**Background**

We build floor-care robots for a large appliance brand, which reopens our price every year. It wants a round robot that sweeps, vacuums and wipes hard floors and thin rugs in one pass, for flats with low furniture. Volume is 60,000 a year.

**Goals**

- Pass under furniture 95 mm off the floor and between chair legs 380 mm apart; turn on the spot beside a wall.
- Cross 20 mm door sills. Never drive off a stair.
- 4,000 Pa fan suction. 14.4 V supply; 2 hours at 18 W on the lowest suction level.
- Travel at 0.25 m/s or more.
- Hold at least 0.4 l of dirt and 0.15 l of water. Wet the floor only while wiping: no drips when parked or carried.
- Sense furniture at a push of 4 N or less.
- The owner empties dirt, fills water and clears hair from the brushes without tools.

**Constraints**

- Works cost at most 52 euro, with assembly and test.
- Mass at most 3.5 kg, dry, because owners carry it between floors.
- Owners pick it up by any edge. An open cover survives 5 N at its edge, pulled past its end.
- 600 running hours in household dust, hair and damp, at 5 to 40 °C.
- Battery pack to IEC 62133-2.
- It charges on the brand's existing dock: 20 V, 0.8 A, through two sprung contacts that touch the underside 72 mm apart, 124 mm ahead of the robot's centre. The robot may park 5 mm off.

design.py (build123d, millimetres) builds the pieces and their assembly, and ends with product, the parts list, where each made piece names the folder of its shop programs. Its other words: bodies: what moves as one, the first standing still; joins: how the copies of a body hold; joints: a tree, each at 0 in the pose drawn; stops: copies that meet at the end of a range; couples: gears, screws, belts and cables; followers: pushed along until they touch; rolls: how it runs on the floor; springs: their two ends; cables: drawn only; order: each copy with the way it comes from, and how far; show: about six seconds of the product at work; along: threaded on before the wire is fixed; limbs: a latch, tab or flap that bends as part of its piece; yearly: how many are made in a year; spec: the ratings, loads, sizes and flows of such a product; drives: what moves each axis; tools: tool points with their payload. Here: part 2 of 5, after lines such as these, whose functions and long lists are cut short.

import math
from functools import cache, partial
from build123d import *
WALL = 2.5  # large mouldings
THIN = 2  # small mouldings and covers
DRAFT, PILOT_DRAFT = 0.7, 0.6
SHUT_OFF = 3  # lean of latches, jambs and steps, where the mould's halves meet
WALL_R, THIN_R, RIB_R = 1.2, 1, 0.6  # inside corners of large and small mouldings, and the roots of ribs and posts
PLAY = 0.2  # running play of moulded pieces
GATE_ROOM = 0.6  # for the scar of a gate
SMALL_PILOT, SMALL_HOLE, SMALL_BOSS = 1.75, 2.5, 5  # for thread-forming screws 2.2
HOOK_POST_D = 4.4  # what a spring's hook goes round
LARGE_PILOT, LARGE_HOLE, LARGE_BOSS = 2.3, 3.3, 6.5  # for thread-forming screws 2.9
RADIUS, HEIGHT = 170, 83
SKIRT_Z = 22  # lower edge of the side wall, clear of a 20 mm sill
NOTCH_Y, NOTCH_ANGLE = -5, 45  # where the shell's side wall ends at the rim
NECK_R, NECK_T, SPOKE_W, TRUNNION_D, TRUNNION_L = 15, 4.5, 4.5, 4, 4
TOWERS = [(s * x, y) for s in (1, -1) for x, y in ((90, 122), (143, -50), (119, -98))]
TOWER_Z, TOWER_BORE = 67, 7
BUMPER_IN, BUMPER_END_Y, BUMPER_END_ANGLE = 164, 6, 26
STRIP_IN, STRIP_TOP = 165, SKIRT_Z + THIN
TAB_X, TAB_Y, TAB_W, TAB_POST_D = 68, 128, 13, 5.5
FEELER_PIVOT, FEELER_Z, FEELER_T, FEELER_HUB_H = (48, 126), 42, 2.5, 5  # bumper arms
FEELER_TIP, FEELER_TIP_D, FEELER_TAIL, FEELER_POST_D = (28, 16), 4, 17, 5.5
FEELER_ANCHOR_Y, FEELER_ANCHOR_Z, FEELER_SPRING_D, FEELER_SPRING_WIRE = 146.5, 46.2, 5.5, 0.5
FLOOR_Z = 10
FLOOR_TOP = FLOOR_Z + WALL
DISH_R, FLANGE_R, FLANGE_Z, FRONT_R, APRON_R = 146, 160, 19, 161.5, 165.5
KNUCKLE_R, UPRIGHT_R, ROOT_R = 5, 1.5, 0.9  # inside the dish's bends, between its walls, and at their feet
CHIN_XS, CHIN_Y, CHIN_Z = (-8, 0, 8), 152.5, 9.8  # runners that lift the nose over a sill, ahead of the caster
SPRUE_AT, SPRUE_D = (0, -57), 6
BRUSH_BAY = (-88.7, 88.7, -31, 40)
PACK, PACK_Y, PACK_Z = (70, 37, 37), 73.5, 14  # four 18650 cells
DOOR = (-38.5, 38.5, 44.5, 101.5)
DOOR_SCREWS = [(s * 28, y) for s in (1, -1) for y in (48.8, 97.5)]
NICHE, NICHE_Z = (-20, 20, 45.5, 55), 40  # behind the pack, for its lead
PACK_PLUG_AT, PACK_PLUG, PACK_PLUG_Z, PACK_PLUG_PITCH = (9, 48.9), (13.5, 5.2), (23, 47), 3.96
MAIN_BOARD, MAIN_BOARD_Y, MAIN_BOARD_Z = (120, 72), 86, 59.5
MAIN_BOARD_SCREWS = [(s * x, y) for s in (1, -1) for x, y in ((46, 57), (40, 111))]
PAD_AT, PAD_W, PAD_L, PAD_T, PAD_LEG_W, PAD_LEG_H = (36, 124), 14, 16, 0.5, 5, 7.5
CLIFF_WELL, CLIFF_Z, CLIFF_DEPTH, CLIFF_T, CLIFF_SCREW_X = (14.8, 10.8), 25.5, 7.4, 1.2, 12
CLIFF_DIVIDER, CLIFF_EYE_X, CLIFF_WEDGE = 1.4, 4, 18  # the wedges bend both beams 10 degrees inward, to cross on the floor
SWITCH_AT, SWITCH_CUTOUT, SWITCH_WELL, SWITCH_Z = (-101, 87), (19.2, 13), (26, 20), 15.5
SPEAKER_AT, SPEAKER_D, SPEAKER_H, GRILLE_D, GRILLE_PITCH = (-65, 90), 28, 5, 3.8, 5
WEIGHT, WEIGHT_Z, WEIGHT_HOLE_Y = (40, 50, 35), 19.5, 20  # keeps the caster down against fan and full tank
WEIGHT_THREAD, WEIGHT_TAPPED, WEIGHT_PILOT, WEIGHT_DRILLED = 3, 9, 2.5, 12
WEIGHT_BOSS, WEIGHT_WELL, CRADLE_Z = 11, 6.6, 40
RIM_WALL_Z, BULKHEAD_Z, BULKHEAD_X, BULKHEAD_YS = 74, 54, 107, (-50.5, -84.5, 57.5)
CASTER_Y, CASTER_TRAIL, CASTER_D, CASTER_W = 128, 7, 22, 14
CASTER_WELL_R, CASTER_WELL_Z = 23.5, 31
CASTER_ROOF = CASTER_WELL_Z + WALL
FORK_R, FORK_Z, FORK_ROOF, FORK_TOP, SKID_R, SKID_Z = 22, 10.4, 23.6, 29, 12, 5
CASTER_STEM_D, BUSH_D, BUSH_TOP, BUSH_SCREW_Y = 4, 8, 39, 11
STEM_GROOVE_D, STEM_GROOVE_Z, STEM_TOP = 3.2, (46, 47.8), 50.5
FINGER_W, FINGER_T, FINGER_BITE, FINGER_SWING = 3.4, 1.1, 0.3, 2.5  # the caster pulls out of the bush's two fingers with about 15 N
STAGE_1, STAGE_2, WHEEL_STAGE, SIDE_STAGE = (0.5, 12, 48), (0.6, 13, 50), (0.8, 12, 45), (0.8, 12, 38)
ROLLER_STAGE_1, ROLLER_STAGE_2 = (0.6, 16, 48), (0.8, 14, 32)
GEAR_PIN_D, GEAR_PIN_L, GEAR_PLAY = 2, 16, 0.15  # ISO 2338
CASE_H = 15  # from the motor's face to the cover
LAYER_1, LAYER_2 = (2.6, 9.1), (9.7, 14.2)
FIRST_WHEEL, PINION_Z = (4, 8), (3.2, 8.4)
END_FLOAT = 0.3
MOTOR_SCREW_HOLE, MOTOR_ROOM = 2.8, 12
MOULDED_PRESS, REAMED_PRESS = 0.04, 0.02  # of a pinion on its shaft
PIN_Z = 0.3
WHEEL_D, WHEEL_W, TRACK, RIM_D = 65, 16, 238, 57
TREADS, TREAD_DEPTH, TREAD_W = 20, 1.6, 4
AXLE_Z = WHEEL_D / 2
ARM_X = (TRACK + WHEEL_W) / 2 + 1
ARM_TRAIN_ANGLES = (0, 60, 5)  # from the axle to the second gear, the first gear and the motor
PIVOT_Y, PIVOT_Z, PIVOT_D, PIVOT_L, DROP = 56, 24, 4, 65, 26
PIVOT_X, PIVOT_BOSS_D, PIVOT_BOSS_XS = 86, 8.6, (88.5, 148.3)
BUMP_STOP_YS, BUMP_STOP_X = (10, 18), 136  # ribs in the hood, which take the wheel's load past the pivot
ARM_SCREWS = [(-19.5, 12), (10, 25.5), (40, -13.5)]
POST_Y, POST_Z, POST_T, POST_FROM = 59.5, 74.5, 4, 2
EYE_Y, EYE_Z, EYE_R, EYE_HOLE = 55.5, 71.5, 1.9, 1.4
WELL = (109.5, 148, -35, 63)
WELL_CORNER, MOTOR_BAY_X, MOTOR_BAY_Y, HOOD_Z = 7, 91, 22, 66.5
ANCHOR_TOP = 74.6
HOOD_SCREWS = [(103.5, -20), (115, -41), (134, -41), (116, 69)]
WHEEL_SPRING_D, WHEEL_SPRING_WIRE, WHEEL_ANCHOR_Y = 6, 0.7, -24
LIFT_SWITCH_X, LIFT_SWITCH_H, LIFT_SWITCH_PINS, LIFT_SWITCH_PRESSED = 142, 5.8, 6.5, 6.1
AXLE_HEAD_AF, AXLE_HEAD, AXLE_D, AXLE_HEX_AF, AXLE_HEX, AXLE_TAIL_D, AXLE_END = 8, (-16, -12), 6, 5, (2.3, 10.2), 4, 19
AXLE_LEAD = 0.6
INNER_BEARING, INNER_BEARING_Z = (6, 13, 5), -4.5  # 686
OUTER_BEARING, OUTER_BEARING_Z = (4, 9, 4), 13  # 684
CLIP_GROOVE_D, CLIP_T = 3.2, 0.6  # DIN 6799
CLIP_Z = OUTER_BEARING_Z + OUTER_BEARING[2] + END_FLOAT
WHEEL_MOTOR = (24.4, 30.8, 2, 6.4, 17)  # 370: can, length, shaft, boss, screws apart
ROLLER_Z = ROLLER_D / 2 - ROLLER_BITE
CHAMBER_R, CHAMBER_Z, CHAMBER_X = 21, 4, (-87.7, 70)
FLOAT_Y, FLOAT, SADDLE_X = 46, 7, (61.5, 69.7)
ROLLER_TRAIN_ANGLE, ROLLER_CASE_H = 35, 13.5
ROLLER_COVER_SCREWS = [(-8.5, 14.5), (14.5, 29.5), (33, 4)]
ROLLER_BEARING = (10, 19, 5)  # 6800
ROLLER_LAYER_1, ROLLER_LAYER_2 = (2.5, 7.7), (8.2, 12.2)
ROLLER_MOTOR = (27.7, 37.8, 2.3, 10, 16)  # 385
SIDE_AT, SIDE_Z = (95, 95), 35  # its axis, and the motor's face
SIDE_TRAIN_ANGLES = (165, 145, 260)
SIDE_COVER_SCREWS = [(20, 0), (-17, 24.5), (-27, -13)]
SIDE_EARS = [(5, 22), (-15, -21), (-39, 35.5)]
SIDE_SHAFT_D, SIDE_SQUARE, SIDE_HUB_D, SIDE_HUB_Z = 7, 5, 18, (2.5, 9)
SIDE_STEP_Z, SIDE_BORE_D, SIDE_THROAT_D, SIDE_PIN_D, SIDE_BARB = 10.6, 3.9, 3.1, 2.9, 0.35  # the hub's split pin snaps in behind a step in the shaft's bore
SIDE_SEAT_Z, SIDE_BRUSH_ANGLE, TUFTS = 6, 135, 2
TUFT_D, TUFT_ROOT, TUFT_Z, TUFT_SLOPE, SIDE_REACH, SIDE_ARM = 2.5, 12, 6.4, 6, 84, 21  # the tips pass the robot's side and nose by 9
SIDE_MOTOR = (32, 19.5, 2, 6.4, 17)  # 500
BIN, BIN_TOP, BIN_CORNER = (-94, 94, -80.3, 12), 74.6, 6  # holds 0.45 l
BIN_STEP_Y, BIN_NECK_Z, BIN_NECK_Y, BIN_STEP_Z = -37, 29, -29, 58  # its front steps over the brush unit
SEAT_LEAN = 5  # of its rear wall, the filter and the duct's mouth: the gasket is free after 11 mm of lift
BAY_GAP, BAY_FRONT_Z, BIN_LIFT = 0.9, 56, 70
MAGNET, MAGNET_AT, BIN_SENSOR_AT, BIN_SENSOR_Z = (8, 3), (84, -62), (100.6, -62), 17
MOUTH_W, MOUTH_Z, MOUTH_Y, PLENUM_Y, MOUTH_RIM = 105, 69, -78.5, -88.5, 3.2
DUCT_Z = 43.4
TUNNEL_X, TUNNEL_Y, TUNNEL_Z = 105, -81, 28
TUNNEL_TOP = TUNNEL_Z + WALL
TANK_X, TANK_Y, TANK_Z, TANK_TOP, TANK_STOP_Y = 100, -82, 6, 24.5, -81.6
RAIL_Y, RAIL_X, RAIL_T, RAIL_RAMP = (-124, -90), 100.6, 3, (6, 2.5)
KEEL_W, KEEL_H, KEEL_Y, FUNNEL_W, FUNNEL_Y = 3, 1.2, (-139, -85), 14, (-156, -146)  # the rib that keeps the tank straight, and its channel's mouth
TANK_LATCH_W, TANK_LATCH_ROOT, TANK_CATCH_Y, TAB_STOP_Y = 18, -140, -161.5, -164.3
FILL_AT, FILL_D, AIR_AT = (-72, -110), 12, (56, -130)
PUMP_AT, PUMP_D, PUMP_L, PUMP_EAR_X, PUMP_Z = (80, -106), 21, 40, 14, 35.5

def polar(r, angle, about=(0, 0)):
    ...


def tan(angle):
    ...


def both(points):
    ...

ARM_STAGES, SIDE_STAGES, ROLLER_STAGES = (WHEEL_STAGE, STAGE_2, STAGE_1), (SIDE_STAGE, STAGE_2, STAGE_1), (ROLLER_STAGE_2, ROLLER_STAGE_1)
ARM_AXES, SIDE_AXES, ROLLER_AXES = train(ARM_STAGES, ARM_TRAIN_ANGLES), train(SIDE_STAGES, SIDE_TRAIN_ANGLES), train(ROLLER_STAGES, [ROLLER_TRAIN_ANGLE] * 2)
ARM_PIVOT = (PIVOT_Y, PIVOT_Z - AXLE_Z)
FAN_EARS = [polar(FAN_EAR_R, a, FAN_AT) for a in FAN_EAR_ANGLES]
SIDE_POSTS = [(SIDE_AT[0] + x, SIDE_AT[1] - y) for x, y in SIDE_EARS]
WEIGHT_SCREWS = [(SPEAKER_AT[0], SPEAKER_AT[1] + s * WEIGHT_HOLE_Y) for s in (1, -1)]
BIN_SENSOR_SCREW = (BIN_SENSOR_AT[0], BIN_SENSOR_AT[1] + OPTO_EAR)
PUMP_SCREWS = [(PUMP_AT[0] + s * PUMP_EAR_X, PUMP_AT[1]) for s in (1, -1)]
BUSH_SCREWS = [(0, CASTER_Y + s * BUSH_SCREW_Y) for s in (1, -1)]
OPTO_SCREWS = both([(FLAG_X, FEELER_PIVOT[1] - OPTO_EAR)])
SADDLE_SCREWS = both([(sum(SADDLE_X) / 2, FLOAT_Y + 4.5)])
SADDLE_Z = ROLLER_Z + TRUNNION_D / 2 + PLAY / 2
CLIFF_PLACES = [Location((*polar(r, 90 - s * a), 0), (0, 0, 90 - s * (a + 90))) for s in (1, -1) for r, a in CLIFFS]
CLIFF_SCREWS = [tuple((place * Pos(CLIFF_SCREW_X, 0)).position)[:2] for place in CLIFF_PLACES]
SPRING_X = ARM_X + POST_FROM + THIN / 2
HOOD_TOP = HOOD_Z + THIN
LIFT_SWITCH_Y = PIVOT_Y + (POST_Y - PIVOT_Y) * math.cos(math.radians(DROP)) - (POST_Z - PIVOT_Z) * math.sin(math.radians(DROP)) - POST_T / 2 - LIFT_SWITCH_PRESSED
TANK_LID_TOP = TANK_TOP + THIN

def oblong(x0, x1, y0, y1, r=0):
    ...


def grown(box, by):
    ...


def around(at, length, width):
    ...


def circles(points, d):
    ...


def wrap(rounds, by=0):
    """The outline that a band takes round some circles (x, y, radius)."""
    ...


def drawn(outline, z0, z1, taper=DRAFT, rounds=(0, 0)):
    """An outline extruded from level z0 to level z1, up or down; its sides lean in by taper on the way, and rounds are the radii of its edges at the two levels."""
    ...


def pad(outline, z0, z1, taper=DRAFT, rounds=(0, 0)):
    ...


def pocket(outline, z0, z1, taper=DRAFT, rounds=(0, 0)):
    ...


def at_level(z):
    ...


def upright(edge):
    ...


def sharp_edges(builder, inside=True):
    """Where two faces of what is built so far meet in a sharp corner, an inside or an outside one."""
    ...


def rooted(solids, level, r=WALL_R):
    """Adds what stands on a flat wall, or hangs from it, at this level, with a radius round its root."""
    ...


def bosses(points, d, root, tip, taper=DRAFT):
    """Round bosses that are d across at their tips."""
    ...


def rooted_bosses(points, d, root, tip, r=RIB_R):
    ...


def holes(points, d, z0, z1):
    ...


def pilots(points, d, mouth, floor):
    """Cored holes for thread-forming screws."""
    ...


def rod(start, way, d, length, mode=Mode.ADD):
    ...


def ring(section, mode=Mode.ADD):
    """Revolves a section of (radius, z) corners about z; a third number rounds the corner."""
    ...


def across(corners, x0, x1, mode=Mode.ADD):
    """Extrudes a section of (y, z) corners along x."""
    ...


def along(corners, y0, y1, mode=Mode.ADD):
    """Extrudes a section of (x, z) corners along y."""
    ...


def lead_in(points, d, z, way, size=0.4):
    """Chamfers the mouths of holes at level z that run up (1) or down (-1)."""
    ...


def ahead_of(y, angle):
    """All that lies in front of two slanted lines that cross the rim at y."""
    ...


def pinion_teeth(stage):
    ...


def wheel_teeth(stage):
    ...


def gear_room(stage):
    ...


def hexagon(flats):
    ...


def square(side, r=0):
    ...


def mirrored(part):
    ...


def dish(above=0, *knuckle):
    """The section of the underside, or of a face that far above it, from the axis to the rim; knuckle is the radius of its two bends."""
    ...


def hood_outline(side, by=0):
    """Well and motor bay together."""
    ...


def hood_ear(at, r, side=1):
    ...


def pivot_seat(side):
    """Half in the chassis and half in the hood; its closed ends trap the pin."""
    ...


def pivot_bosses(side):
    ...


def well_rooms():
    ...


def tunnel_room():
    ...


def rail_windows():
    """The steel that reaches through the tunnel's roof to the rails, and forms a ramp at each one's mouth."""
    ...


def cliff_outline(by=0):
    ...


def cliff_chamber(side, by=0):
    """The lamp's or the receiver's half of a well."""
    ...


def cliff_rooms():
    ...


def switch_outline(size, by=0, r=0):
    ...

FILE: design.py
def chassis_tub():
    """The dished floor with the walls and towers that reach its slope, and a radius in each corner between them."""
    inside = RADIUS - WALL - 0.4
    with BuildPart() as tub:
        for s in (1, -1):  # bulkheads beside the bin
            with BuildSketch(mode=Mode.PRIVATE) as walls:
                add(oblong(s * BULKHEAD_X, s * (BULKHEAD_X + THIN), BULKHEAD_YS[1], BULKHEAD_YS[0] + WALL))
                add(oblong(s * 124, s * (124 + WALL), BULKHEAD_YS[1], BULKHEAD_YS[0] + WALL))
                for y in BULKHEAD_YS[:2]:
                    add(oblong(s * BULKHEAD_X, s * RADIUS, y, y + WALL))
            pad(walls.sketch, BULKHEAD_Z, FLOOR_Z, -DRAFT)
        # the tunnel's front wall leans as the duct's mouth does, and backs the filter gasket's lower strip
        pad(oblong(-TUNNEL_X - WALL, TUNNEL_X + WALL, -RADIUS - 5, MOUTH_Y), TUNNEL_TOP, FLOOR_Z, -SEAT_LEAN)
        add(drawn(circles([(0, 0)], 2 * inside - 3), RIM_WALL_Z, FLOOR_Z, 0), mode=Mode.INTERSECT)
        with BuildPart():  # rim wall inside the top shell's, open behind the fan
            ring([(inside - WALL - 1.3, FLOOR_Z), (inside + 0.1, FLOOR_Z), (inside - 0.7, RIM_WALL_Z), (inside - WALL - 0.5, RIM_WALL_Z)])
            pocket(oblong(-RADIUS, RADIUS, NOTCH_Y - 8, RADIUS), FLOOR_Z, HEIGHT, -DRAFT)
            pocket(oblong(-74, 36, -RADIUS - 1, 0), TUNNEL_TOP, HEIGHT, -DRAFT)
        for s in (1, -1):  # coamings that the wheel hoods stand on
            pad(hood_outline(s, WALL), PIVOT_Z, FLOOR_Z, -DRAFT)
            pad(pivot_bosses(s), PIVOT_Z, FLOOR_Z, -DRAFT)
            for at in HOOD_SCREWS:
                pad(hood_ear(at, LARGE_BOSS / 2, s), PIVOT_Z, FLOOR_Z, -DRAFT)
        bosses(TOWERS, TOWER_BORE + 2 * THIN, FLOOR_Z, TOWER_Z)
        for place in CLIFF_PLACES:
            pad(cliff_outline(1.6).moved(place), CLIFF_Z, FLOOR_Z, -DRAFT)
            pad(wrap([(x, 0, SMALL_BOSS / 2) for x in (CLIFF_WELL[0] / 2, CLIFF_SCREW_X)]).moved(place), CLIFF_Z, FLOOR_Z, -DRAFT)
        bosses(both([(TAB_X, TAB_Y)]), TAB_POST_D + 3, FLOOR_Z, SKIRT_Z)
        pad(circles([(0, CASTER_Y)], 2 * (CASTER_WELL_R + WALL)), CASTER_ROOF, FLOOR_Z, -DRAFT, rounds=(WALL_R + WALL, 0))
        ring([*dish()[1:], (RADIUS, FLOOR_Z)], Mode.SUBTRACT)
        ring([*dish()[:3], (RADIUS, FLANGE_Z, 1), (RADIUS, FLANGE_Z + WALL), *dish(WALL, KNUCKLE_R)[2::-1]])
        fillet(sharp_edges(tub).filter_by(upright).filter_by(lambda edge: edge.center().Y > RAIL_Y[1]), UPRIGHT_R)
        fillet(sharp_edges(tub).filter_by(at_level(TUNNEL_TOP)).filter_by(GeomType.CIRCLE), THIN_R)
        fillet(sharp_edges(tub).filter_by(lambda edge: edge.center().Z < SKIRT_Z), ROOT_R)
    return tub.part


PACK_ROOM, PACK_ROOF = grown(around((0, PACK_Y), *PACK[:2]), 0.5), PACK_Z + PACK[2] + 0.3
FEELER_POSTS, FEELER_TOP = both([FEELER_PIVOT]), FEELER_Z + FEELER_HUB_H + PLAY
TAB_POSTS = both([(TAB_X, TAB_Y)])


def battery_bay():
    """Solid: the step over the door, the bay, the niche for the plug, and the bulkhead to its left."""
    step = PACK_Z + WALL
    with BuildPart() as bay:
        rooted(drawn(oblong(*grown(PACK_ROOM, WALL), 1.5 + WALL), PACK_ROOF + WALL, step, -DRAFT, rounds=(WALL_R + WALL, 0)), step, THIN_R)
        rooted(drawn(oblong(*grown(NICHE, THIN), THIN + THIN_R), NICHE_Z + THIN, step, -DRAFT, rounds=(THIN_R, 0)), step, THIN_R)
        fillet(sharp_edges(bay).filter_by(at_level(NICHE_Z + THIN)), RIB_R)
        rooted(drawn(oblong(*grown(DOOR, WALL), 5), step, FLOOR_TOP, -DRAFT), FLOOR_TOP, THIN_R)
        rooted(drawn(oblong(-MOTOR_BAY_X + 9, MAIN_BOARD_SCREWS[2][0], BULKHEAD_YS[2], BULKHEAD_YS[2] + WALL), BULKHEAD_Z, FLOOR_TOP, -DRAFT), FLOOR_TOP, THIN_R)
        for x, y in DOOR_SCREWS:
            pad(wrap([(x, y + t, SMALL_BOSS / 2) for t in (0, math.copysign(4, PACK_Y - y))]), PACK_Z + 8, PACK_Z, -DRAFT)
    return bay.part


def weight_cradle():
    """Holds the weight in a fall. Bosses and ribs carry it, above the loudspeaker's ring."""
    room = grown(around(SPEAKER_AT, *WEIGHT[:2]), PLAY)
    with BuildPart() as cradle:
        rooted(drawn(oblong(*grown(room, 1.7), 1.7 + RIB_R), CRADLE_Z, FLOOR_TOP, -0.6), FLOOR_TOP, THIN_R)
        pocket(oblong(*room, RIB_R + 0.1), FLOOR_TOP, CRADLE_Z, -0.6, rounds=(RIB_R, 0))
        pocket(oblong(SPEAKER_AT[0], 0, SPEAKER_AT[1] - 4, SPEAKER_AT[1] + 4), FLOOR_TOP, CRADLE_Z, -DRAFT)  # way for the loudspeaker's lead
        bosses(WEIGHT_SCREWS, WEIGHT_BOSS, FLOOR_TOP, WEIGHT_Z)
        for at in WEIGHT_SCREWS:
            pad(oblong(*around(at, WEIGHT[0] + 2, 1.5)), WEIGHT_Z, FLOOR_TOP, -DRAFT)
        pad(circles([SPEAKER_AT], SPEAKER_D + 3.4), FLOOR_TOP, FLOOR_TOP + 3, 0)
        holes([SPEAKER_AT], SPEAKER_D + 0.3, FLOOR_TOP, FLOOR_TOP + 3)
    return cradle.part


def chassis_posts():
    """Posts for the main board, the bumper and its arms and springs, the side gearbox, the fan, the pump and the bin's sensor."""
    with BuildPart() as posts:
        rooted_bosses(MAIN_BOARD_SCREWS, LARGE_BOSS, FLOOR_TOP, MAIN_BOARD_Z)
        rooted_bosses(FEELER_POSTS, FEELER_POST_D + 2.5, FLOOR_TOP, FEELER_Z)
        pad(circles(FEELER_POSTS, FEELER_POST_D), FEELER_Z, FEELER_TOP)
        pad(circles(TAB_POSTS, TAB_POST_D), SKIRT_Z, STRIP_TOP + PLAY, 0)
        rooted_bosses([(0, FEELER_ANCHOR_Y)], HOOK_POST_D, CASTER_ROOF, FEELER_ANCHOR_Z)
        rooted_bosses(SIDE_POSTS, SMALL_BOSS, FLOOR_TOP, SIDE_Z - CASE_H - THIN)
        bosses(FAN_EARS, LARGE_BOSS, TUNNEL_TOP, DUCT_Z - PLAY)
        rooted_bosses(PUMP_SCREWS, SMALL_BOSS, TUNNEL_TOP, PUMP_Z)
        rooted_bosses([BIN_SENSOR_SCREW], SMALL_BOSS, FLOOR_TOP, BIN_SENSOR_Z)
    return posts.part


def chassis_fittings():
    with BuildPart() as fittings:
        for by, mode in ((-0.3, Mode.ADD), (-1.3, Mode.SUBTRACT)):  # a tongue inside the intake duct's foot, which is bedded in sealant against it
            for outline in (wrap(duct_rounds(), by), oblong(*grown(PLENUM, by), 2 + by)):
                add(drawn(outline, TUNNEL_TOP, TUNNEL_TOP + THIN, 0), mode=mode)
        pocket(oblong(-RADIUS, RADIUS, MOUTH_Y - 1, RADIUS), TUNNEL_TOP, HEIGHT, 0)
        rooted(drawn(switch_outline(SWITCH_WELL, THIN, 2 + THIN), SWITCH_Z + 1.5, FLOOR_TOP, -DRAFT, rounds=(1.5, 0)), FLOOR_TOP, THIN_R)
        ring([*dish(WALL / 2)[1:], (RADIUS, FLOOR_Z), (DISH_R, FLOOR_Z)], Mode.SUBTRACT)  # the switch's well runs out in the dish's slope
        for place in CLIFF_PLACES:  # each well's divider reaches the board
            pad(oblong(*around((0, 0), CLIFF_DIVIDER, CLIFF_WELL[1])).moved(place), CLIFF_Z, CLIFF_Z + CLIFF_T, 0)
        pad(circles([SPRUE_AT], SPRUE_D + 2), FLOOR_Z, CHIN_Z, 0)  # the sprue is cut off at this pad
        for x in CHIN_XS:
            with BuildPart():
                across([(DISH_R, CHIN_Z), (CHIN_Y, CHIN_Z), (APRON_R - 0.5, FLANGE_Z + WALL / 2), (FLANGE_R, FLANGE_Z + 1), (DISH_R, FLOOR_Z + 1)], x - WALL, x + WALL)
                add(drawn(oblong(x - THIN / 2, x + THIN / 2, 0, RADIUS), CHIN_Z, SKIRT_Z, -DRAFT), mode=Mode.INTERSECT)
        for s in (1, -1):  # saddles for the brush unit
            rooted(drawn(oblong(s * SADDLE_X[0], s * SADDLE_X[1], FLOAT_Y - 4.2, FLOAT_Y + 7), FLOOR_TOP, SADDLE_Z), FLOOR_TOP, RIB_R)
            pocket(oblong(s * (SADDLE_X[0] - 1), s * (SADDLE_X[1] + 1), FLOAT_Y - TRUNNION_D / 2 - 0.1, FLOAT_Y + TRUNNION_D / 2 + 0.1), ROLLER_Z, SADDLE_Z, 0)
            rod((s * (SADDLE_X[0] - 1), FLOAT_Y, ROLLER_Z), (s, 0, 0), TRUNNION_D + PLAY, SADDLE_X[1] - SADDLE_X[0] + 2, Mode.SUBTRACT)
        for y in (BIN[2] + 12, BIN_STEP_Y - 9.5):  # feet for the bin
            pad(oblong(-BIN[1] + 4, BIN[1] - 4, y, y + 1.5), FLOOR_TOP, FLOOR_TOP + 1, 0)
        face, top = BIN_STEP_Y - 0.15, BIN_NECK_Z - 1
        for s in (1, -1):  # its front guides
            pad(oblong(s * 30, s * 31.8, face, BRUSH_BAY[2] - 0.5), FLOOR_TOP, top)
            across([(face, top - 6), (face + 2.5, top), (face, top)], s * 29, s * 33, Mode.SUBTRACT)
    return fittings.part


def chassis_rooms():
    """What is hollowed out for tank, wheels, cliff sensors, brush unit, battery, caster and main switch."""
    with BuildPart() as rooms:
        add([*tunnel_room(), *well_rooms(), *cliff_rooms()])
        for s in (1, -1):
            pad(oblong(s * MOTOR_BAY_X, s * (WELL[0] - WALL), MOTOR_BAY_Y, WELL[3], THIN), PIVOT_Z, FLOOR_TOP, rounds=(0, WALL_R))
            add(pivot_seat(s))
        pad(oblong(*BRUSH_BAY, 1.5), FLOOR_Z, FLOOR_TOP, 0)
        pad(oblong(*BRUSH_BAY, 1.5), FLOOR_TOP, PIVOT_Z, -DRAFT)
        pad(oblong(*DOOR, 3), PACK_Z, FLOOR_Z, -DRAFT)
        pad(oblong(*PACK_ROOM, 1.5), PACK_ROOF, PACK_Z, -DRAFT, rounds=(WALL_R, 0))
        pad(oblong(*NICHE[:3], NICHE[3] + THIN, THIN_R), NICHE_Z, PACK_Z, -DRAFT, rounds=(RIB_R, 0))
        pad(oblong(*around(PACK_PLUG_AT, *PACK_PLUG)), NICHE_Z, NICHE_Z + THIN + RIB_R, 0)
        pad(circles([(0, CASTER_Y)], 2 * CASTER_WELL_R), CASTER_WELL_Z, FLOOR_Z - 1, -DRAFT, rounds=(WALL_R, 0))
        pad(switch_outline(SWITCH_WELL, r=2), SWITCH_Z, FLOOR_Z - 1, -DRAFT, rounds=(THIN_R, 0))
        pad(switch_outline(SWITCH_CUTOUT), SWITCH_Z, SWITCH_Z + 1.5, 0)
    return rooms.part


def tank_guides():
    """In the tunnel: rails, ribs that hold the tank down, stops, the keel's channel and the catch, each with a lead-in."""
    low, gap = TANK_LID_TOP + PLAY, KEEL_W / 2 + PLAY
    with BuildPart() as guides:
        for s in (1, -1):
            pad(oblong(s * RAIL_X, s * (TUNNEL_X + 1.5), *RAIL_Y), TANK_TOP, TANK_TOP - RAIL_T, 0)
            across([(TUNNEL_Y + 1, TUNNEL_Z), (TUNNEL_Y + 1, low), (RAIL_Y[0] - 6, low), (RAIL_Y[0] - 12, TUNNEL_Z)], s * 91, s * 92.5)
            pad(oblong(s * 80, s * 83, TANK_STOP_Y, TUNNEL_Y + 1), TUNNEL_Z, TANK_TOP + 0.4, 0)
            with BuildSketch(mode=Mode.PRIVATE) as guide:
                way = [(gap, TUNNEL_Y + 1), (gap, FUNNEL_Y[1]), (FUNNEL_W / 2, FUNNEL_Y[0])]
                Polygon(*[(s * x, y) for x, y in way + [(x + 1.5, y) for x, y in way[::-1]]][::s], align=None)
            pad(guide.sketch, TUNNEL_Z, low, 0)
            face = TANK_CATCH_Y - PLAY
            across([(face, TUNNEL_Z), (face, low), (face - 1, low), (face - 3.5, TUNNEL_Z)], s * TANK_LATCH_W / 4, s * TANK_LATCH_W / 2)
    return guides.part


def chassis_pins():
    """The mould's pins: coring from below, plain holes, and pilots for thread-forming screws. Each row is places, diameter and two levels."""
    coring = [(TOWERS, TOWER_BORE, TOWER_Z - WALL, FLOOR_Z - 1), (MAIN_BOARD_SCREWS, 3.4, MAIN_BOARD_Z - 10, FLOOR_Z), (FEELER_POSTS, 4.5, FEELER_Z - 3, FLOOR_Z), (TAB_POSTS, 4.5, FLOOR_Z + 5.5, FLOOR_Z),
              (both([(PIVOT_BOSS_XS[0], PIVOT_Y)]), PIVOT_BOSS_D - 2 * THIN, PIVOT_Z - PIVOT_D / 2 - 3, FLOOR_Z), (WEIGHT_SCREWS, WEIGHT_WELL, WEIGHT_Z - WALL, FLOOR_Z)]
    grille = [SPEAKER_AT, *[polar(k * GRILLE_PITCH, a, SPEAKER_AT) for k in (1, 2) for a in range(0, 360, 60 // k)]]
    plain = [(TOWERS, LARGE_HOLE, TOWER_Z - WALL, TOWER_Z), (WEIGHT_SCREWS, LARGE_HOLE, WEIGHT_Z - WALL, WEIGHT_Z), ([AIR_AT], 7, TUNNEL_Z, TUNNEL_TOP), ([(0, CASTER_Y)], BUSH_D + 0.1, CASTER_WELL_Z, CASTER_ROOF),
             ([SIDE_AT], SIDE_SHAFT_D + 2 * THIN + 1, FLOOR_Z, FLOOR_TOP), (grille, GRILLE_D, FLOOR_Z, FLOOR_TOP)]
    screwed = [(FAN_EARS, LARGE_PILOT, DUCT_Z - PLAY, TUNNEL_TOP - 0.5), (both(HOOD_SCREWS), LARGE_PILOT, PIVOT_Z, FLOOR_TOP), (MAIN_BOARD_SCREWS, LARGE_PILOT, MAIN_BOARD_Z, MAIN_BOARD_Z - 10),
               (PUMP_SCREWS, SMALL_PILOT, PUMP_Z, TUNNEL_Z + 1.5), (SADDLE_SCREWS, SMALL_PILOT, SADDLE_Z, FLOOR_TOP), (DOOR_SCREWS, SMALL_PILOT, PACK_Z, PACK_Z + 6.5),
               (BUSH_SCREWS + OPTO_SCREWS, SMALL_PILOT, CASTER_ROOF, CASTER_WELL_Z - 2.7), ([(0, FEELER_ANCHOR_Y)], SMALL_PILOT, FEELER_ANCHOR_Z, CASTER_ROOF + 4),
               (FEELER_POSTS, SMALL_PILOT, FEELER_TOP, FEELER_Z - 3), (TAB_POSTS, SMALL_PILOT, STRIP_TOP + PLAY, FLOOR_Z + 5.5), (SIDE_POSTS, SMALL_PILOT, SIDE_Z - CASE_H - THIN, FLOOR_Z + 1.5),
               (CLIFF_SCREWS, SMALL_PILOT, CLIFF_Z, CLIFF_Z - 7.5), ([BIN_SENSOR_SCREW], SMALL_PILOT, BIN_SENSOR_Z, FLOOR_Z + 1.5)]
    return [pin for rows, taper in ((coring, -DRAFT), (plain, 0), (screwed, PILOT_DRAFT)) for places, d, z0, z1 in rows for pin in drawn(circles(places, d), z0, z1, taper)]


def make_chassis():
    leg_slots = [oblong(*around((x, y + s * (PAD_L / 2 + PAD_T * 1.5)), PAD_LEG_W + PLAY, 1.2)) for x, y in both([PAD_AT]) for s in (1, -1)]  # for the charging pads
    with BuildPart() as chassis:
        add(chassis_tub())
        with BuildPart(mode=Mode.SUBTRACT):  # room for the bumper
            pad(ahead_of(NOTCH_Y, NOTCH_ANGLE), FLOOR_Z, SKIRT_Z, 0)
            holes([(0, 0)], 2 * FRONT_R, FLOOR_Z, SKIRT_Z)
            with BuildPart(mode=Mode.SUBTRACT):  # an apron stays under it
                pad(ahead_of(BUMPER_END_Y + 2, BUMPER_END_ANGLE), FLOOR_Z, SKIRT_Z, 0)
                ring([(0, FLANGE_Z), (FRONT_R, FLANGE_Z), (APRON_R, FLANGE_Z + WALL / 2), (APRON_R, SKIRT_Z), (0, SKIRT_Z)], Mode.INTERSECT)
        for features in (battery_bay, weight_cradle, chassis_posts, chassis_fittings):
            add(features())
        add(chassis_rooms(), mode=Mode.SUBTRACT)
        with BuildPart():
            add(tank_guides())
            bosses(BUSH_SCREWS + OPTO_SCREWS, SMALL_BOSS - 0.5, CASTER_WELL_Z, CASTER_WELL_Z - 4)  # under the caster well's roof
        add([*chassis_pins(), *rail_windows(), *[solid for slot in leg_slots for solid in drawn(slot, FLOOR_Z, FLOOR_TOP + ROOT_R, 0)]], mode=Mode.SUBTRACT)
    return chassis.part


def make_battery_door():
    outline = DOOR[0] + GATE_ROOM, DOOR[1] - GATE_ROOM, DOOR[2] + PLAY, DOOR[3] - PLAY
    with BuildPart() as door:
        pad(oblong(*outline, 3), FLOOR_Z, FLOOR_Z + THIN, 0)
        pad(oblong(*outline, 3), FLOOR_Z + THIN, PACK_Z, 0)
        pocket(oblong(*grown(outline, -1.5), 1.5), FLOOR_Z + THIN, PACK_Z, 0)
        for s in (1, -1):  # ribs that the pack stands on
            pad(oblong(outline[0] + 1, outline[1] - 1, *[PACK_Y + s * PACK[1] / 4 + t for t in (-0.6, 0.6)]), FLOOR_Z + THIN, PACK_Z, 0)
        pad(circles(DOOR_SCREWS, 7.4), FLOOR_Z + THIN, PACK_Z, 0)
        holes(DOOR_SCREWS, 4.8, FLOOR_Z, FLOOR_Z + THIN)
        holes(DOOR_SCREWS, SMALL_HOLE, FLOOR_Z, PACK_Z)
    return door.part


def make_counterweight():
    with BuildPart() as weight:
        pad(oblong(*around((0, 0), *WEIGHT[:2])), 0, WEIGHT[2], 0)
        screws = [(0, s * WEIGHT_HOLE_Y) for s in (1, -1)]
        holes(screws, WEIGHT_THREAD, 0, WEIGHT_TAPPED)
        holes(screws, WEIGHT_PILOT, 0, WEIGHT_DRILLED)
        with Locations(*[(*at, WEIGHT_DRILLED) for at in screws]):  # the drill's point
            Cone(WEIGHT_PILOT / 2, 0, WEIGHT_PILOT / 2 / tan(59), align=(Align.CENTER, Align.CENTER, Align.MIN), mode=Mode.SUBTRACT)
    return weight.part


def make_charging_pad():
    """Glued under the floor; its two legs stand through slots, and the lead is soldered to one."""
    with BuildPart() as contact:
        with BuildSketch(Plane.YZ):
            with BuildLine():
                FilletPolyline(*[(s * (PAD_L / 2 + 1.5 * PAD_T), z) for s, z in ((-1, PAD_LEG_H), (-1, PAD_T / 2), (1, PAD_T / 2), (1, PAD_LEG_H))], radius=1.5 * PAD_T)
                offset(amount=PAD_T / 2, kind=Kind.INTERSECTION)
            make_face()
            add(oblong(-PAD_L, PAD_L, 0, PAD_LEG_H), mode=Mode.INTERSECT)
        extrude(amount=PAD_LEG_W / 2, both=True)
        pad(oblong(*around((0, 0), PAD_W, PAD_L - 2), 1), 0, PAD_T, 0)
    return contact.part


def cliff_plate():
    return oblong(-CLIFF_WELL[0] / 2 - 1.6, CLIFF_SCREW_X + 3.4, -CLIFF_WELL[1] / 2 - 1.2, CLIFF_WELL[1] / 2 + 1.2, 1.5)


def make_cliff_window():
    """A cup with a wedge pane for the lamp and another for the receiver; the chassis' black divider stands between them."""
    outer = CLIFF_WELL[0] / 2
    with BuildPart() as window:
        pad(cliff_plate(), 0, CLIFF_T, 0)
        for s in (1, -1):
            pad(cliff_chamber(s, -0.15), 0, -CLIFF_DEPTH - 3)
            pocket(cliff_chamber(s, -1.2), CLIFF_T, CLIFF_T - CLIFF_DEPTH)
            along([(s * outer, 0.4 - CLIFF_DEPTH), (0, 0.4 - CLIFF_DEPTH - outer * tan(CLIFF_WEDGE)), (0, -2 * CLIFF_DEPTH), (s * outer, -2 * CLIFF_DEPTH)], -outer, outer, Mode.SUBTRACT)
        pocket(oblong(*around((0, 0), CLIFF_DIVIDER + PLAY, CLIFF_WELL[1] + PLAY)), 0, CLIFF_T, 0)
        holes([(CLIFF_SCREW_X, 0)], SMALL_HOLE, 0, CLIFF_T)
    return window.part


# Caster. Its origin lies on the swivel's axis, on the floor

def make_caster_fork():
    cheek, axle = CASTER_W / 2 + 0.4, (-CASTER_TRAIL, CASTER_D / 2)
    cheeks = [solid for s in (1, -1) for solid in drawn(oblong(s * cheek, s * (cheek + 2.4), -FORK_R, FORK_R), FORK_ROOF, SKID_Z)]
    with BuildPart() as fork:
        ring([(0, FORK_Z), (FORK_R, FORK_Z), (FORK_R - 0.3, FORK_ROOF + THIN, THIN_R + THIN), (0, FORK_ROOF + THIN)])
        with BuildPart(mode=Mode.SUBTRACT) as rooms:
            ring([(0, FORK_ROOF), (FORK_R - THIN - 0.3, FORK_ROOF), (FORK_R - THIN, FORK_Z), (0, FORK_Z)])
            add(cheeks, mode=Mode.SUBTRACT)
            fillet(sharp_edges(rooms, inside=False).filter_by(lambda edge: not at_level(FORK_Z)(edge)), THIN_R)
        with BuildPart():  # the cheeks end in skids for sills
            add(cheeks)
            ring([(0, SKID_Z), (SKID_R, SKID_Z), (FORK_R - THIN - 0.3, FORK_Z), (0, FORK_Z)], Mode.INTERSECT)
        rooted_bosses([(0, 0)], BUSH_D, FORK_ROOF + THIN, FORK_TOP, THIN_R)
        holes([(0, 0)], CASTER_STEM_D - 0.06, FORK_ROOF, FORK_TOP)
        rod((-FORK_R, *axle), (1, 0, 0), GEAR_PIN_D - 0.05, 2 * FORK_R, Mode.SUBTRACT)
        for s in (1, -1):  # the pin goes in through the skirt
            rod((s * (cheek + 3 + FORK_R / 2) - FORK_R / 2, *axle), (1, 0, 0), GEAR_PIN_D + 1, FORK_R, Mode.SUBTRACT)
    return fork.part


def make_caster_roller():
    r, half = CASTER_D / 2, CASTER_W / 2
    with BuildPart() as roller:
        with BuildSketch(Plane.XZ):
            with BuildLine():
                ThreePointArc((r - 1.5, -half), (r, 0), (r - 1.5, half))
                Polyline((r - 1.5, half), (0, half), (0, -half), (r - 1.5, -half))
            make_face()
        revolve(axis=Axis.Z)
        for s in (1, -1):
            pocket(circles([(0, 0)], 2 * (r - 3)), s * half, s * 1)
            bosses([(0, 0)], GEAR_PIN_D + 3, 0, s * half)
        holes([(0, 0)], GEAR_PIN_D + PLAY, -half, half)
    return roller.part


def make_caster_stem():
    r, neck, (low, high) = CASTER_STEM_D / 2, STEM_GROOVE_D / 2, STEM_GROOVE_Z
    with BuildPart() as stem:
        ring([(0, FORK_ROOF - 1.4), (3.5, FORK_ROOF - 1.4, 0.3), (3.5, FORK_ROOF), (r, FORK_ROOF), (r, low), (neck, low), (neck, high), (r, high), (r, STEM_TOP - 1), (r - 0.6, STEM_TOP), (0, STEM_TOP)])
    return stem.part


def bush_bore():
    """The core pin. Its tip forms the lower ramps of the fingers' beads."""
    r, throat = (CASTER_STEM_D + PLAY) / 2, CASTER_STEM_D / 2 - FINGER_BITE
    return [(0, FORK_TOP), (r + 0.09, FORK_TOP), (r, BUSH_TOP), (r - 0.07, STEM_GROOVE_Z[0]), (throat, STEM_GROOVE_Z[0] + 1.1), (0, STEM_GROOVE_Z[0] + 1.1)]


def finger_room():
    """The fingers' sides lean, and so do the core pin's flats between them."""
    return drawn(oblong(*around((0, 0), BUSH_D, FINGER_W)), BUSH_TOP, STEM_GROOVE_Z[1], SHUT_OFF)


def make_caster_bush():
    screws = [(x, y - CASTER_Y) for x, y in BUSH_SCREWS]
    r, throat, top = (CASTER_STEM_D + PLAY) / 2, CASTER_STEM_D / 2 - FINGER_BITE, STEM_GROOVE_Z[1]
    with BuildPart() as bush:
        pad(wrap([(0, 0, BUSH_D / 2 + 1.5), *[(*at, 3.2) for at in screws]]), CASTER_ROOF, CASTER_ROOF + THIN, 0)
        pad(circles([(0, 0)], BUSH_D), CASTER_ROOF, FORK_TOP)
        pad(circles([(0, 0)], BUSH_D), CASTER_ROOF + THIN, BUSH_TOP)
        with BuildPart():  # two fingers whose beads snap into the stem's groove
            ring([(throat, BUSH_TOP), (r + FINGER_T + 0.15, BUSH_TOP), (r + FINGER_T, top), (throat + 0.5, top), (throat, top - 0.5)])
            add(finger_room(), mode=Mode.INTERSECT)
        ring(bush_bore(), Mode.SUBTRACT)
        lead_in([(0, 0)], CASTER_STEM_D + PLAY, FORK_TOP, 1)
        holes(screws, SMALL_HOLE, CASTER_ROOF, CASTER_ROOF + THIN)
    return bush.part


# Gears. In every gearbox z runs from the motor's face to the cover

def web(stage, z0, z1, hub):
    """Thins a wheel between its hub and its rim, from both sides."""
    with BuildSketch() as relief:
        Circle(stage[0] * (stage[2] / 2 - 1.55) - 1.6)
        Circle(hub / 2, mode=Mode.SUBTRACT)
    for face, way in ((z0, 1), (z1, -1)):
        pocket(relief.sketch, face, (z0 + z1) / 2 - way * THIN / 2, 3)


def compound_gear(big, big_z, small, small_z, length):
    with BuildPart() as gear:
        pad(wheel_teeth(big), *big_z, 0)
        web(big, *big_z, small[0] * (small[1] + 2.6) + 0.6)
        pad(pinion_teeth(small), *small_z, 0)
        low, high = min(big_z + small_z), max(big_z + small_z)
        for face, end in ((low, THIN + END_FLOAT), (high, length - END_FLOAT)):  # thrust collars
            if abs(face - end) > 0.05:
                pad(circles([(0, 0)], GEAR_PIN_D + 3), face, end, 0)
        holes([(0, 0)], GEAR_PIN_D + GEAR_PLAY, 0, length)
        lead_in([(0, 0)], GEAR_PIN_D + GEAR_PLAY, THIN + END_FLOAT, 1, 0.3)
    return gear.part


def make_first_gear():
    return compound_gear(STAGE_1, FIRST_WHEEL, STAGE_2, (FIRST_WHEEL[1], CASE_H - END_FLOAT), CASE_H)


def make_second_gear():
    return compound_gear(STAGE_2, LAYER_2, WHEEL_STAGE, (THIN + END_FLOAT, LAYER_2[0]), CASE_H)

def make_roller_idler():
    return compound_gear(ROLLER_STAGE_1, ROLLER_LAYER_2, ROLLER_STAGE_2, (THIN + END_FLOAT, ROLLER_LAYER_2[0]), ROLLER_CASE_H)


def motor_pinion(stage, bore, width):
    with BuildPart() as pinion:
        pad(pinion_teeth(stage), 0, width, 0)
        holes([(0, 0)], bore, 0, width)
        lead_in([(0, 0)], bore, 0, 1, 0.2)
    return pinion.part


def make_motor_pinion():
    return motor_pinion(STAGE_1, WHEEL_MOTOR[2] - MOULDED_PRESS, PINION_Z[1] - PINION_Z[0])


def make_roller_pinion():
    return motor_pinion(ROLLER_STAGE_1, ROLLER_MOTOR[2] - REAMED_PRESS, ROLLER_LAYER_2[1] - ROLLER_LAYER_2[0])


def make_wheel_gear():
    hub = AXLE_HEX_AF + 5.5
    with BuildPart() as gear:
        pad(wheel_teeth(WHEEL_STAGE), *LAYER_1, 0)
        web(WHEEL_STAGE, *LAYER_1, hub)
        pad(circles([(0, 0)], hub - 0.6), *AXLE_HEX, 0)
        pocket(hexagon(AXLE_HEX_AF + 0.1), *AXLE_HEX, 0)
        lead_in([(0, 0)], AXLE_HEX_AF + 0.1, AXLE_HEX[0], 1, 0.5)
    return gear.part


def motor_screws(axes, angles, motor):
    return [polar(motor[4] / 2, angles[-1] + s * 90, axes[-1]) for s in (1, -1)]


def case_rounds(axes, stages, screws):
    """What a gear case encloses: its wheels, the motor's face and the bosses for its cover."""
    return [(*at, gear_room(stage)) for at, stage in zip(axes, stages)] + [(*axes[-1], MOTOR_ROOM)] + [(*at, SMALL_BOSS / 2 - 1.2) for at in screws]


def gate_groove(at, face, way):
    """Room for the scar of a gear's gate."""
    with BuildSketch() as groove:
        with Locations(at):
            Circle(4)
            Circle(2, mode=Mode.SUBTRACT)
    pocket(groove.sketch, face, face + way * 0.5, 0)


def gear_space(inside, height, posts):
    """Hollows a case, round its posts (places and diameter)."""
    with BuildPart(mode=Mode.PRIVATE) as room:
        pad(wrap(inside), height, THIN)
        for places, d in posts:
            pocket(circles(places, d), height, THIN, -DRAFT)
        fillet(sharp_edges(room, inside=False).filter_by(lambda edge: not at_level(height)(edge)), THIN_R)
    add(room.part, mode=Mode.SUBTRACT)


def gear_case(inside, height, screws, pins, motor_at, motor, motor_holes, posts=()):
    """A tub with bosses for its cover's screws, seats for the gear pins and a face for the motor."""
    pad(wrap(inside, THIN), height, 0, rounds=(0, 1.5))
    gear_space(inside, height, [(screws, SMALL_BOSS), *posts])
    pilots(screws, SMALL_PILOT, height, THIN + 1.5)
    holes([motor_at], motor[3] + 0.1, 0, THIN)
    holes(motor_holes, MOTOR_SCREW_HOLE, 0, THIN)
    holes(pins, GEAR_PIN_D + 0.05, PIN_Z, THIN)
    lead_in(pins, GEAR_PIN_D + 0.05, THIN, -1, 0.3)
    gate_groove(pins[0], THIN, -1)


def gear_cover(inside, height, screws, pins, posts=()):
    """A plate with a spigot that centres it in its case."""
    pad(wrap(inside, THIN), height, height + THIN, 0)
    with BuildPart() as spigot:
        pad(wrap(inside, -0.08), height, height - 0.7, 0)
        pocket(wrap(inside, -1), height, height - 0.7, 0)
        holes(screws, SMALL_BOSS + 3, height, height - 0.7)
        for at in posts:
            holes([at], PIVOT_D + 2 * THIN + 3, height, height - 0.7)
    add(spigot.part)
    holes(screws, SMALL_HOLE, height, height + THIN)
    pad(circles(pins, GEAR_PIN_D + 3), height + THIN, PIN_Z + GEAR_PIN_L + 1.2, 0)
    holes(pins, GEAR_PIN_D + 0.05, height, PIN_Z + GEAR_PIN_L + PLAY)
    lead_in(pins, GEAR_PIN_D + 0.05, height, 1, 0.3)
    for at in pins[1:]:
        gate_groove(at, height, 1)


# Wheel modules. In the arm x is forward, y up and z outboard, from the axle

ARM_INSIDE = case_rounds(ARM_AXES, ARM_STAGES, ARM_SCREWS) + [(*ARM_PIVOT, PIVOT_D / 2 + 0.5)]


def spring_eye():
    return wrap([(y, EYE_Z - AXLE_Z, EYE_R) for y in (EYE_Y, POST_Y - 0.5)])


@cache
def make_right_arm_case():
    post = (POST_Y, POST_Z - AXLE_Z)
    with BuildPart() as case:
        pad(wrap([(*post, POST_T / 2), (POST_Y, ARM_AXES[-1][1], POST_T / 2)]), CASE_H, POST_FROM)  # post: stop, and cam for the lift switch
        pad(spring_eye(), POST_FROM, POST_FROM + THIN, 0)
        holes([(EYE_Y, EYE_Z - AXLE_Z)], EYE_HOLE, POST_FROM, POST_FROM + THIN)
        pad(circles(ARM_AXES[1:3], GEAR_PIN_D + 3), 0, PIN_Z - 1.2, 0)
        gear_case(ARM_INSIDE, CASE_H, ARM_SCREWS, ARM_AXES[1:3], ARM_AXES[-1], WHEEL_MOTOR, motor_screws(ARM_AXES, ARM_TRAIN_ANGLES, WHEEL_MOTOR),
                  posts=[([ARM_PIVOT], PIVOT_D + 2 * THIN)])
        bosses([ARM_PIVOT], PIVOT_D + 2 * THIN, THIN, WELL[0] + 0.3 - ARM_X)
        holes([ARM_PIVOT], PIVOT_D + GEAR_PLAY, WELL[0] - ARM_X, WELL[0] - ARM_X + 5)
        pocket(circles([ARM_PIVOT], PIVOT_D + GEAR_PLAY), WELL[0] - ARM_X + 5, CASE_H, -0.6)
        rooted_bosses([(0, 0)], INNER_BEARING[1] + 2 * THIN, 0, INNER_BEARING_Z, THIN_R)  # seat for the 686; it reaches into the wheel and keeps hair out
        holes([(0, 0)], INNER_BEARING[1] - 0.04, INNER_BEARING_Z, INNER_BEARING_Z + INNER_BEARING[2])
        lead_in([(0, 0)], INNER_BEARING[1], INNER_BEARING_Z, 1, 0.3)
        holes([(0, 0)], INNER_BEARING[1] - 2, 0, THIN)
    return case.part


@cache
def make_right_arm_cover():
    with BuildPart() as cover:
        gear_cover(ARM_INSIDE, CASE_H, ARM_SCREWS, ARM_AXES[1:3], [ARM_PIVOT])
        bosses([(0, 0)], OUTER_BEARING[1] + 2 * THIN, CASE_H, AXLE_HEX[1] + END_FLOAT)  # seat for the 684
        holes([(0, 0)], OUTER_BEARING[1] - 0.04, OUTER_BEARING_Z, CASE_H + THIN)
        lead_in([(0, 0)], OUTER_BEARING[1], CASE_H + THIN, -1, 0.3)
        holes([(0, 0)], OUTER_BEARING[1] - 1.6, 0, CASE_H)
        pad(circles([ARM_PIVOT], PIVOT_D + WALL), CASE_H + THIN, WELL[1] - 1 - ARM_X, 0)
        holes([ARM_PIVOT], PIVOT_D + GEAR_PLAY, 0, WELL[1] - ARM_X)
    return cover.part


def make_left_arm_case():
    return mirrored(make_right_arm_case())


def make_left_arm_cover():
    return mirrored(make_right_arm_cover())


def make_axle():
    r, groove, corner = AXLE_TAIL_D / 2, CLIP_Z, AXLE_HEX_AF / math.sqrt(3)
    with BuildPart() as axle:
        pad(hexagon(AXLE_HEAD_AF), *AXLE_HEAD, 0)
        pad(circles([(0, 0)], AXLE_D), AXLE_HEAD[1], AXLE_HEX[0], 0)
        pad(hexagon(AXLE_HEX_AF), *AXLE_HEX, 0)
        ring([(corner - AXLE_LEAD, AXLE_HEX[1]), (corner + AXLE_LEAD, AXLE_HEX[1] - 2 * AXLE_LEAD), (corner + AXLE_LEAD, AXLE_HEX[1])], Mode.SUBTRACT)
        ring([(0, AXLE_HEX[1]), (r, AXLE_HEX[1]), (r, groove), (CLIP_GROOVE_D / 2, groove), (CLIP_GROOVE_D / 2, groove + CLIP_T + 0.05), (r, groove + CLIP_T + 0.05),
              (r, AXLE_END - 0.3), (r - 0.3, AXLE_END), (0, AXLE_END)])
    return axle.part


WHEEL_FACE, WHEEL_BACK = -1 - WHEEL_W, -1


@cache
def make_wheel():
    with BuildPart() as wheel:
        pad(circles([(0, 0)], RIM_D), WHEEL_FACE, WHEEL_BACK)
        pocket(circles([(0, 0)], RIM_D - 2 * THIN - 0.2), WHEEL_BACK, WHEEL_FACE + THIN, 1.2, rounds=(0, THIN_R))
        for angle in range(0, 360, 45):  # spokes
            pad(oblong(4, RIM_D / 2 - 1.5, -0.7, 0.7).rotate(Axis.Z, angle), WHEEL_FACE + THIN, INNER_BEARING_Z - 2)
        rooted_bosses([(0, 0)], AXLE_HEAD_AF + 5, WHEEL_FACE + THIN, AXLE_HEAD[1] + THIN, THIN_R)
        fillet(sharp_edges(wheel).filter_by(at_level(WHEEL_FACE + THIN)), RIB_R)
        pad(circles([(0, 0)], AXLE_D + 3.6), AXLE_HEAD[1] + THIN, INNER_BEARING_Z - 0.5)
        pad(circles([(0, 0)], AXLE_D + 2.2), INNER_BEARING_Z - 0.5, INNER_BEARING_Z, 0)
        pocket(hexagon(AXLE_HEAD_AF + 0.05), AXLE_HEAD[1], WHEEL_FACE, -DRAFT)
        lead_in([(0, 0)], AXLE_HEAD_AF + 0.1, WHEEL_FACE, 1, 0.8)
        pocket(circles([(0, 0)], AXLE_D + 0.05), INNER_BEARING_Z, AXLE_HEAD[1], -DRAFT)
    return wheel.part


def make_tyre():
    """Two rows of blocks, set off by half a pitch."""
    middle = (WHEEL_FACE + WHEEL_BACK) / 2
    with BuildPart() as tyre:
        for face, start in ((WHEEL_FACE, 0), (WHEEL_BACK, 180 / TREADS)):
            pad(circles([(0, 0)], WHEEL_D), middle, face)
            with BuildSketch(mode=Mode.PRIVATE) as grooves:
                with PolarLocations(WHEEL_D / 2, TREADS, start):
                    Rectangle(2 * TREAD_DEPTH, TREAD_W)
            pocket(grooves.sketch, middle, face, -DRAFT)
        pocket(circles([(0, 0)], RIM_D), WHEEL_FACE, WHEEL_BACK)
    return tyre.part


def post_slot():
    """From the post's rear face at full drop, to just ahead of it with the wheel up."""
    drop = math.radians(DROP)
    back = POST_Y - PIVOT_Y - POST_T / 2
    return PIVOT_Y + back / math.cos(drop) - (HOOD_TOP - PIVOT_Z) * math.tan(drop), POST_Y + POST_T / 2 + 0.3


@cache
def make_right_wheel_hood():
    anchor = [(SPRING_X, WHEEL_ANCHOR_Y)]
    with BuildPart() as hood:
        pad(hood_outline(1, WALL), PIVOT_Z, HOOD_TOP, rounds=(0, THIN_R + THIN))
        for at in HOOD_SCREWS:
            pad(hood_ear(at, 3.6), PIVOT_Z, PIVOT_Z + WALL, 0)
        pad(pivot_bosses(1), PIVOT_Z, PIVOT_Z + PIVOT_D / 2 + 3)
        pocket(hood_outline(1), PIVOT_Z, HOOD_Z, rounds=(0, WALL_R))
        with BuildPart():  # the arm lies against these
            for y in BUMP_STOP_YS:
                pad(oblong(BUMP_STOP_X, WELL[1] + 1, y - WALL / 2, y + WALL / 2), HOOD_Z, HOOD_Z - 6)
            with BuildSketch(Plane.YZ.offset(ARM_X)):
                add(wrap([(y, AXLE_Z + z, r) for y, z, r in ARM_INSIDE], THIN))
            extrude(amount=RADIUS - ARM_X, mode=Mode.SUBTRACT)
        holes(HOOD_SCREWS, LARGE_HOLE, PIVOT_Z, PIVOT_Z + WALL)
        add(pivot_seat(1), mode=Mode.SUBTRACT)
        with BuildSketch(mode=Mode.PRIVATE) as slot:
            add(oblong(ARM_X - 0.8, ARM_X + CASE_H + 1, *post_slot()))
            add(oblong(ARM_X - 0.8, ARM_X + WHEEL_SPRING_D + 0.5, WHEEL_ANCHOR_Y + 4, POST_Y))
        pocket(slot.sketch, HOOD_Z - WALL_R, HOOD_TOP, 0)
        pocket(oblong(MOTOR_BAY_X + 2, MOTOR_BAY_X + 8.5, MOTOR_BAY_Y + 8, PIVOT_Y - 2, 3), HOOD_Z, HOOD_TOP, 0)  # way for the motor's lead
        bosses(anchor, HOOK_POST_D, HOOD_TOP, ANCHOR_TOP)
        pilots(anchor, SMALL_PILOT, ANCHOR_TOP, HOOD_Z + 1)
        pad(circles([(LIFT_SWITCH_X + s * LIFT_SWITCH_PINS / 2, LIFT_SWITCH_Y) for s in (1, -1)], 2.06), HOOD_TOP, HOOD_TOP + 3, 0)
    return hood.part


def make_left_wheel_hood():
    return mirrored(make_right_wheel_hood())


def coil(d, wire, length):
    with BuildPart() as spring:
        pad(circles([(0, 0)], d), 0, length, 0)
        holes([(0, 0)], d - 2 * wire, 0, length)
    return spring.part


WHEEL_SPRING_ENDS = (WHEEL_ANCHOR_Y + HOOK_POST_D / 2 + 0.1, EYE_Y - EYE_HOLE / 2)
FEELER_SPRING_ENDS = ((HOOK_POST_D / 2 + 0.2, FEELER_ANCHOR_Y - 0.3), (FEELER_PIVOT[0] - 2.9, FEELER_PIVOT[1] + FEELER_TAIL + 0.3))


def make_wheel_spring():
    return coil(WHEEL_SPRING_D, WHEEL_SPRING_WIRE, WHEEL_SPRING_ENDS[1] - WHEEL_SPRING_ENDS[0])


def make_bumper_spring():
    return coil(FEELER_SPRING_D, FEELER_SPRING_WIRE, math.dist(*FEELER_SPRING_ENDS))


# Side brush. In its gearbox z points down and y to the rear

SIDE_INSIDE = case_rounds(SIDE_AXES, SIDE_STAGES, SIDE_COVER_SCREWS)
SIDE_STUB_D = SIDE_SHAFT_D - 1


def make_side_gear_case():
    with BuildPart() as case:
        gear_case(SIDE_INSIDE, CASE_H, SIDE_COVER_SCREWS, SIDE_AXES[1:3], SIDE_AXES[-1], SIDE_MOTOR, motor_screws(SIDE_AXES, SIDE_TRAIN_ANGLES, SIDE_MOTOR))
        pad(circles(SIDE_AXES[1:2], GEAR_PIN_D + 2.2), 0, -1, 0)
        holes(SIDE_AXES[2:3], GEAR_PIN_D + 0.05, 0, THIN)  # the motor's face closes this one
        pad(circles([(0, 0)], SIDE_STUB_D + 3.5), 0, -1, 0)
        holes([(0, 0)], SIDE_STUB_D + PLAY, -1, THIN)
    return case.part


def make_side_gear_cover():
    foot = SIDE_Z - FLOOR_Z
    with BuildPart() as cover:
        for x, y in SIDE_EARS:
            nearest = min(SIDE_AXES, key=lambda at: math.dist(at, (x, y)))
            pad(wrap([(x, y, 3.2), (*nearest, 6)]), CASE_H, CASE_H + THIN, 0)
        gear_cover(SIDE_INSIDE, CASE_H, SIDE_COVER_SCREWS, SIDE_AXES[1:3])
        holes(SIDE_EARS, SMALL_HOLE, CASE_H, CASE_H + THIN)
        bosses([(0, 0)], SIDE_SHAFT_D + 2 * THIN, CASE_H + THIN, foot)
        pocket(circles([(0, 0)], SIDE_SHAFT_D + PLAY), CASE_H, foot)
    return cover.part


def make_side_gear():
    """Output gear and brush shaft in one, hollow."""
    shoulder, square_from, end = CASE_H - END_FLOAT, SIDE_Z - SIDE_HUB_Z[1], SIDE_Z - SIDE_SEAT_Z
    with BuildPart() as gear:
        pad(wheel_teeth(SIDE_STAGE), *LAYER_1, 0)
        web(SIDE_STAGE, *LAYER_1, SIDE_SHAFT_D + 1.8)
        pad(circles([(0, 0)], SIDE_SHAFT_D + 1.4), LAYER_1[0], THIN + END_FLOAT, 0)
        pad(circles([(0, 0)], SIDE_STUB_D), THIN + END_FLOAT, -0.6, 0)
        pad(circles([(0, 0)], SIDE_SHAFT_D + 1.5), LAYER_1[1], shoulder)
        pad(circles([(0, 0)], SIDE_SHAFT_D), shoulder, square_from)
        pad(square(SIDE_SQUARE, 0.5), square_from, end, 0)
        pocket(circles([(0, 0)], SIDE_BORE_D), SIDE_Z - SIDE_STEP_Z, -0.6, -0.3)  # two core pins meet at the step
        holes([(0, 0)], SIDE_THROAT_D, end, SIDE_Z - SIDE_STEP_Z - 1)
        lead_in([(0, 0)], SIDE_THROAT_D, end, -1, 0.3)
    return gear.part


def tuft_places():
    return [Rot(0, 0, angle) * Pos(TUFT_ROOT, 0, TUFT_Z) * Rot(0, 90 + TUFT_SLOPE, 0) for angle in range(0, 360, 360 // TUFTS)]


def side_brush_blank():
    """A cone below, so that it rides over a rug's edge."""
    (low, high), r = SIDE_HUB_Z, SIDE_HUB_D / 2
    with BuildPart() as hub:
        ring([(0, low), (4, low), (r, high - 1.5), (r, high), (0, high)])
        with BuildSketch(mode=Mode.PRIVATE) as arms:
            with PolarLocations(SIDE_ARM / 2, TUFTS):
                Rectangle(SIDE_ARM, TUFT_D + 2.4)
        pad(arms.sketch, high - 1.5, low + 1)
        pad(arms.sketch, high - 1.5, high - 0.5, 0)
        pocket(square(SIDE_SQUARE + 0.1, 0.5), high, SIDE_SEAT_Z, 0)
        holes([(0, 0)], 5.4, low, SIDE_SEAT_Z - 1.5)
        pin, barb, catch = SIDE_PIN_D / 2, SIDE_PIN_D / 2 + SIDE_BARB, SIDE_STEP_Z - 0.05
        with BuildPart():  # split pin, with a barb on each finger; it pulls out of the shaft with about 14 N
            ring([(0, SIDE_SEAT_Z - 1), (pin, SIDE_SEAT_Z - 1), (pin, catch), (barb, catch + SIDE_BARB), (barb, catch + 0.8), (pin - 0.4, catch + 2), (0, catch + 2)])
            add(drawn(oblong(-2, 2, -1.2, 1.2), low, SIDE_Z, 0), mode=Mode.INTERSECT)
            pocket(oblong(-0.4, 0.4, -2, 2), catch + 2, SIDE_SEAT_Z + 1, 0)
        with BuildSketch(mode=Mode.PRIVATE) as windows:  # for the steel that reaches up to the barbs
            add(oblong(-2.3, 2.3, -1.2, 1.2))
            Circle(pin, mode=Mode.SUBTRACT)
        pocket(windows.sketch, low, SIDE_SEAT_Z, 0)
        for angle in range(0, 360, 60):  # coring
            pocket(circles([polar(6, angle)], 3), low, high - THIN, 2)
    return hub.part


def make_side_brush_hub():
    with BuildPart() as hub:
        add(side_brush_blank())
        for place in tuft_places():
            add(Solid.make_cylinder(TUFT_D / 2, SIDE_ARM, Plane(place)), mode=Mode.SUBTRACT)
    return hub.part


# Brush unit. In its gearbox x is forward, y up and z to the right, from the roller's axis

ROLLER_INSIDE = case_rounds(ROLLER_AXES, ROLLER_STAGES, ROLLER_COVER_SCREWS)
ROLLER_ANGLES = [ROLLER_TRAIN_ANGLE] * 2
BEARING_FROM = THIN - ROLLER_BEARING[2]
ROLLER_STUB_D = 4


def chamber(by, end):
    """The roller's hood: round above the axis, and opening a little toward the floor; its left end has draft and a rounded corner."""
    r, reach = CHAMBER_R + by, CHAMBER_R + THIN + 1
    with BuildPart() as hood:
        with BuildSketch(Plane.YZ.offset(end)):
            add(wrap([(0, ROLLER_Z, r), (0, -RADIUS, r + (RADIUS + ROLLER_Z) * tan(1))]))
            add(oblong(-RADIUS, RADIUS, CHAMBER_Z, HEIGHT), mode=Mode.INTERSECT)
        extrude(amount=CHAMBER_X[1] - end, dir=(1, 0, 0))
        along([(end, CHAMBER_Z), (end + 0.5, ROLLER_Z + reach), (end - 1, ROLLER_Z + reach), (end - 1, CHAMBER_Z)], -reach, reach, Mode.SUBTRACT)
        fillet(hood.faces().sort_by(Axis.X)[0].edges().filter_by(lambda edge: not at_level(CHAMBER_Z)(edge)), THIN_R + by)
    return hood.part


def stop_fin_top():
    """The fin meets the edge of the bin's bay when the unit has floated right up."""
    edge_y = BIN[3] + BAY_GAP - (BIN_TOP - BAY_FRONT_Z) * tan(DRAFT)
    return ROLLER_Z + (edge_y - FLOAT_Y) * math.sin(math.radians(FLOAT)) + (BAY_FRONT_Z - ROLLER_Z) * math.cos(math.radians(FLOAT))
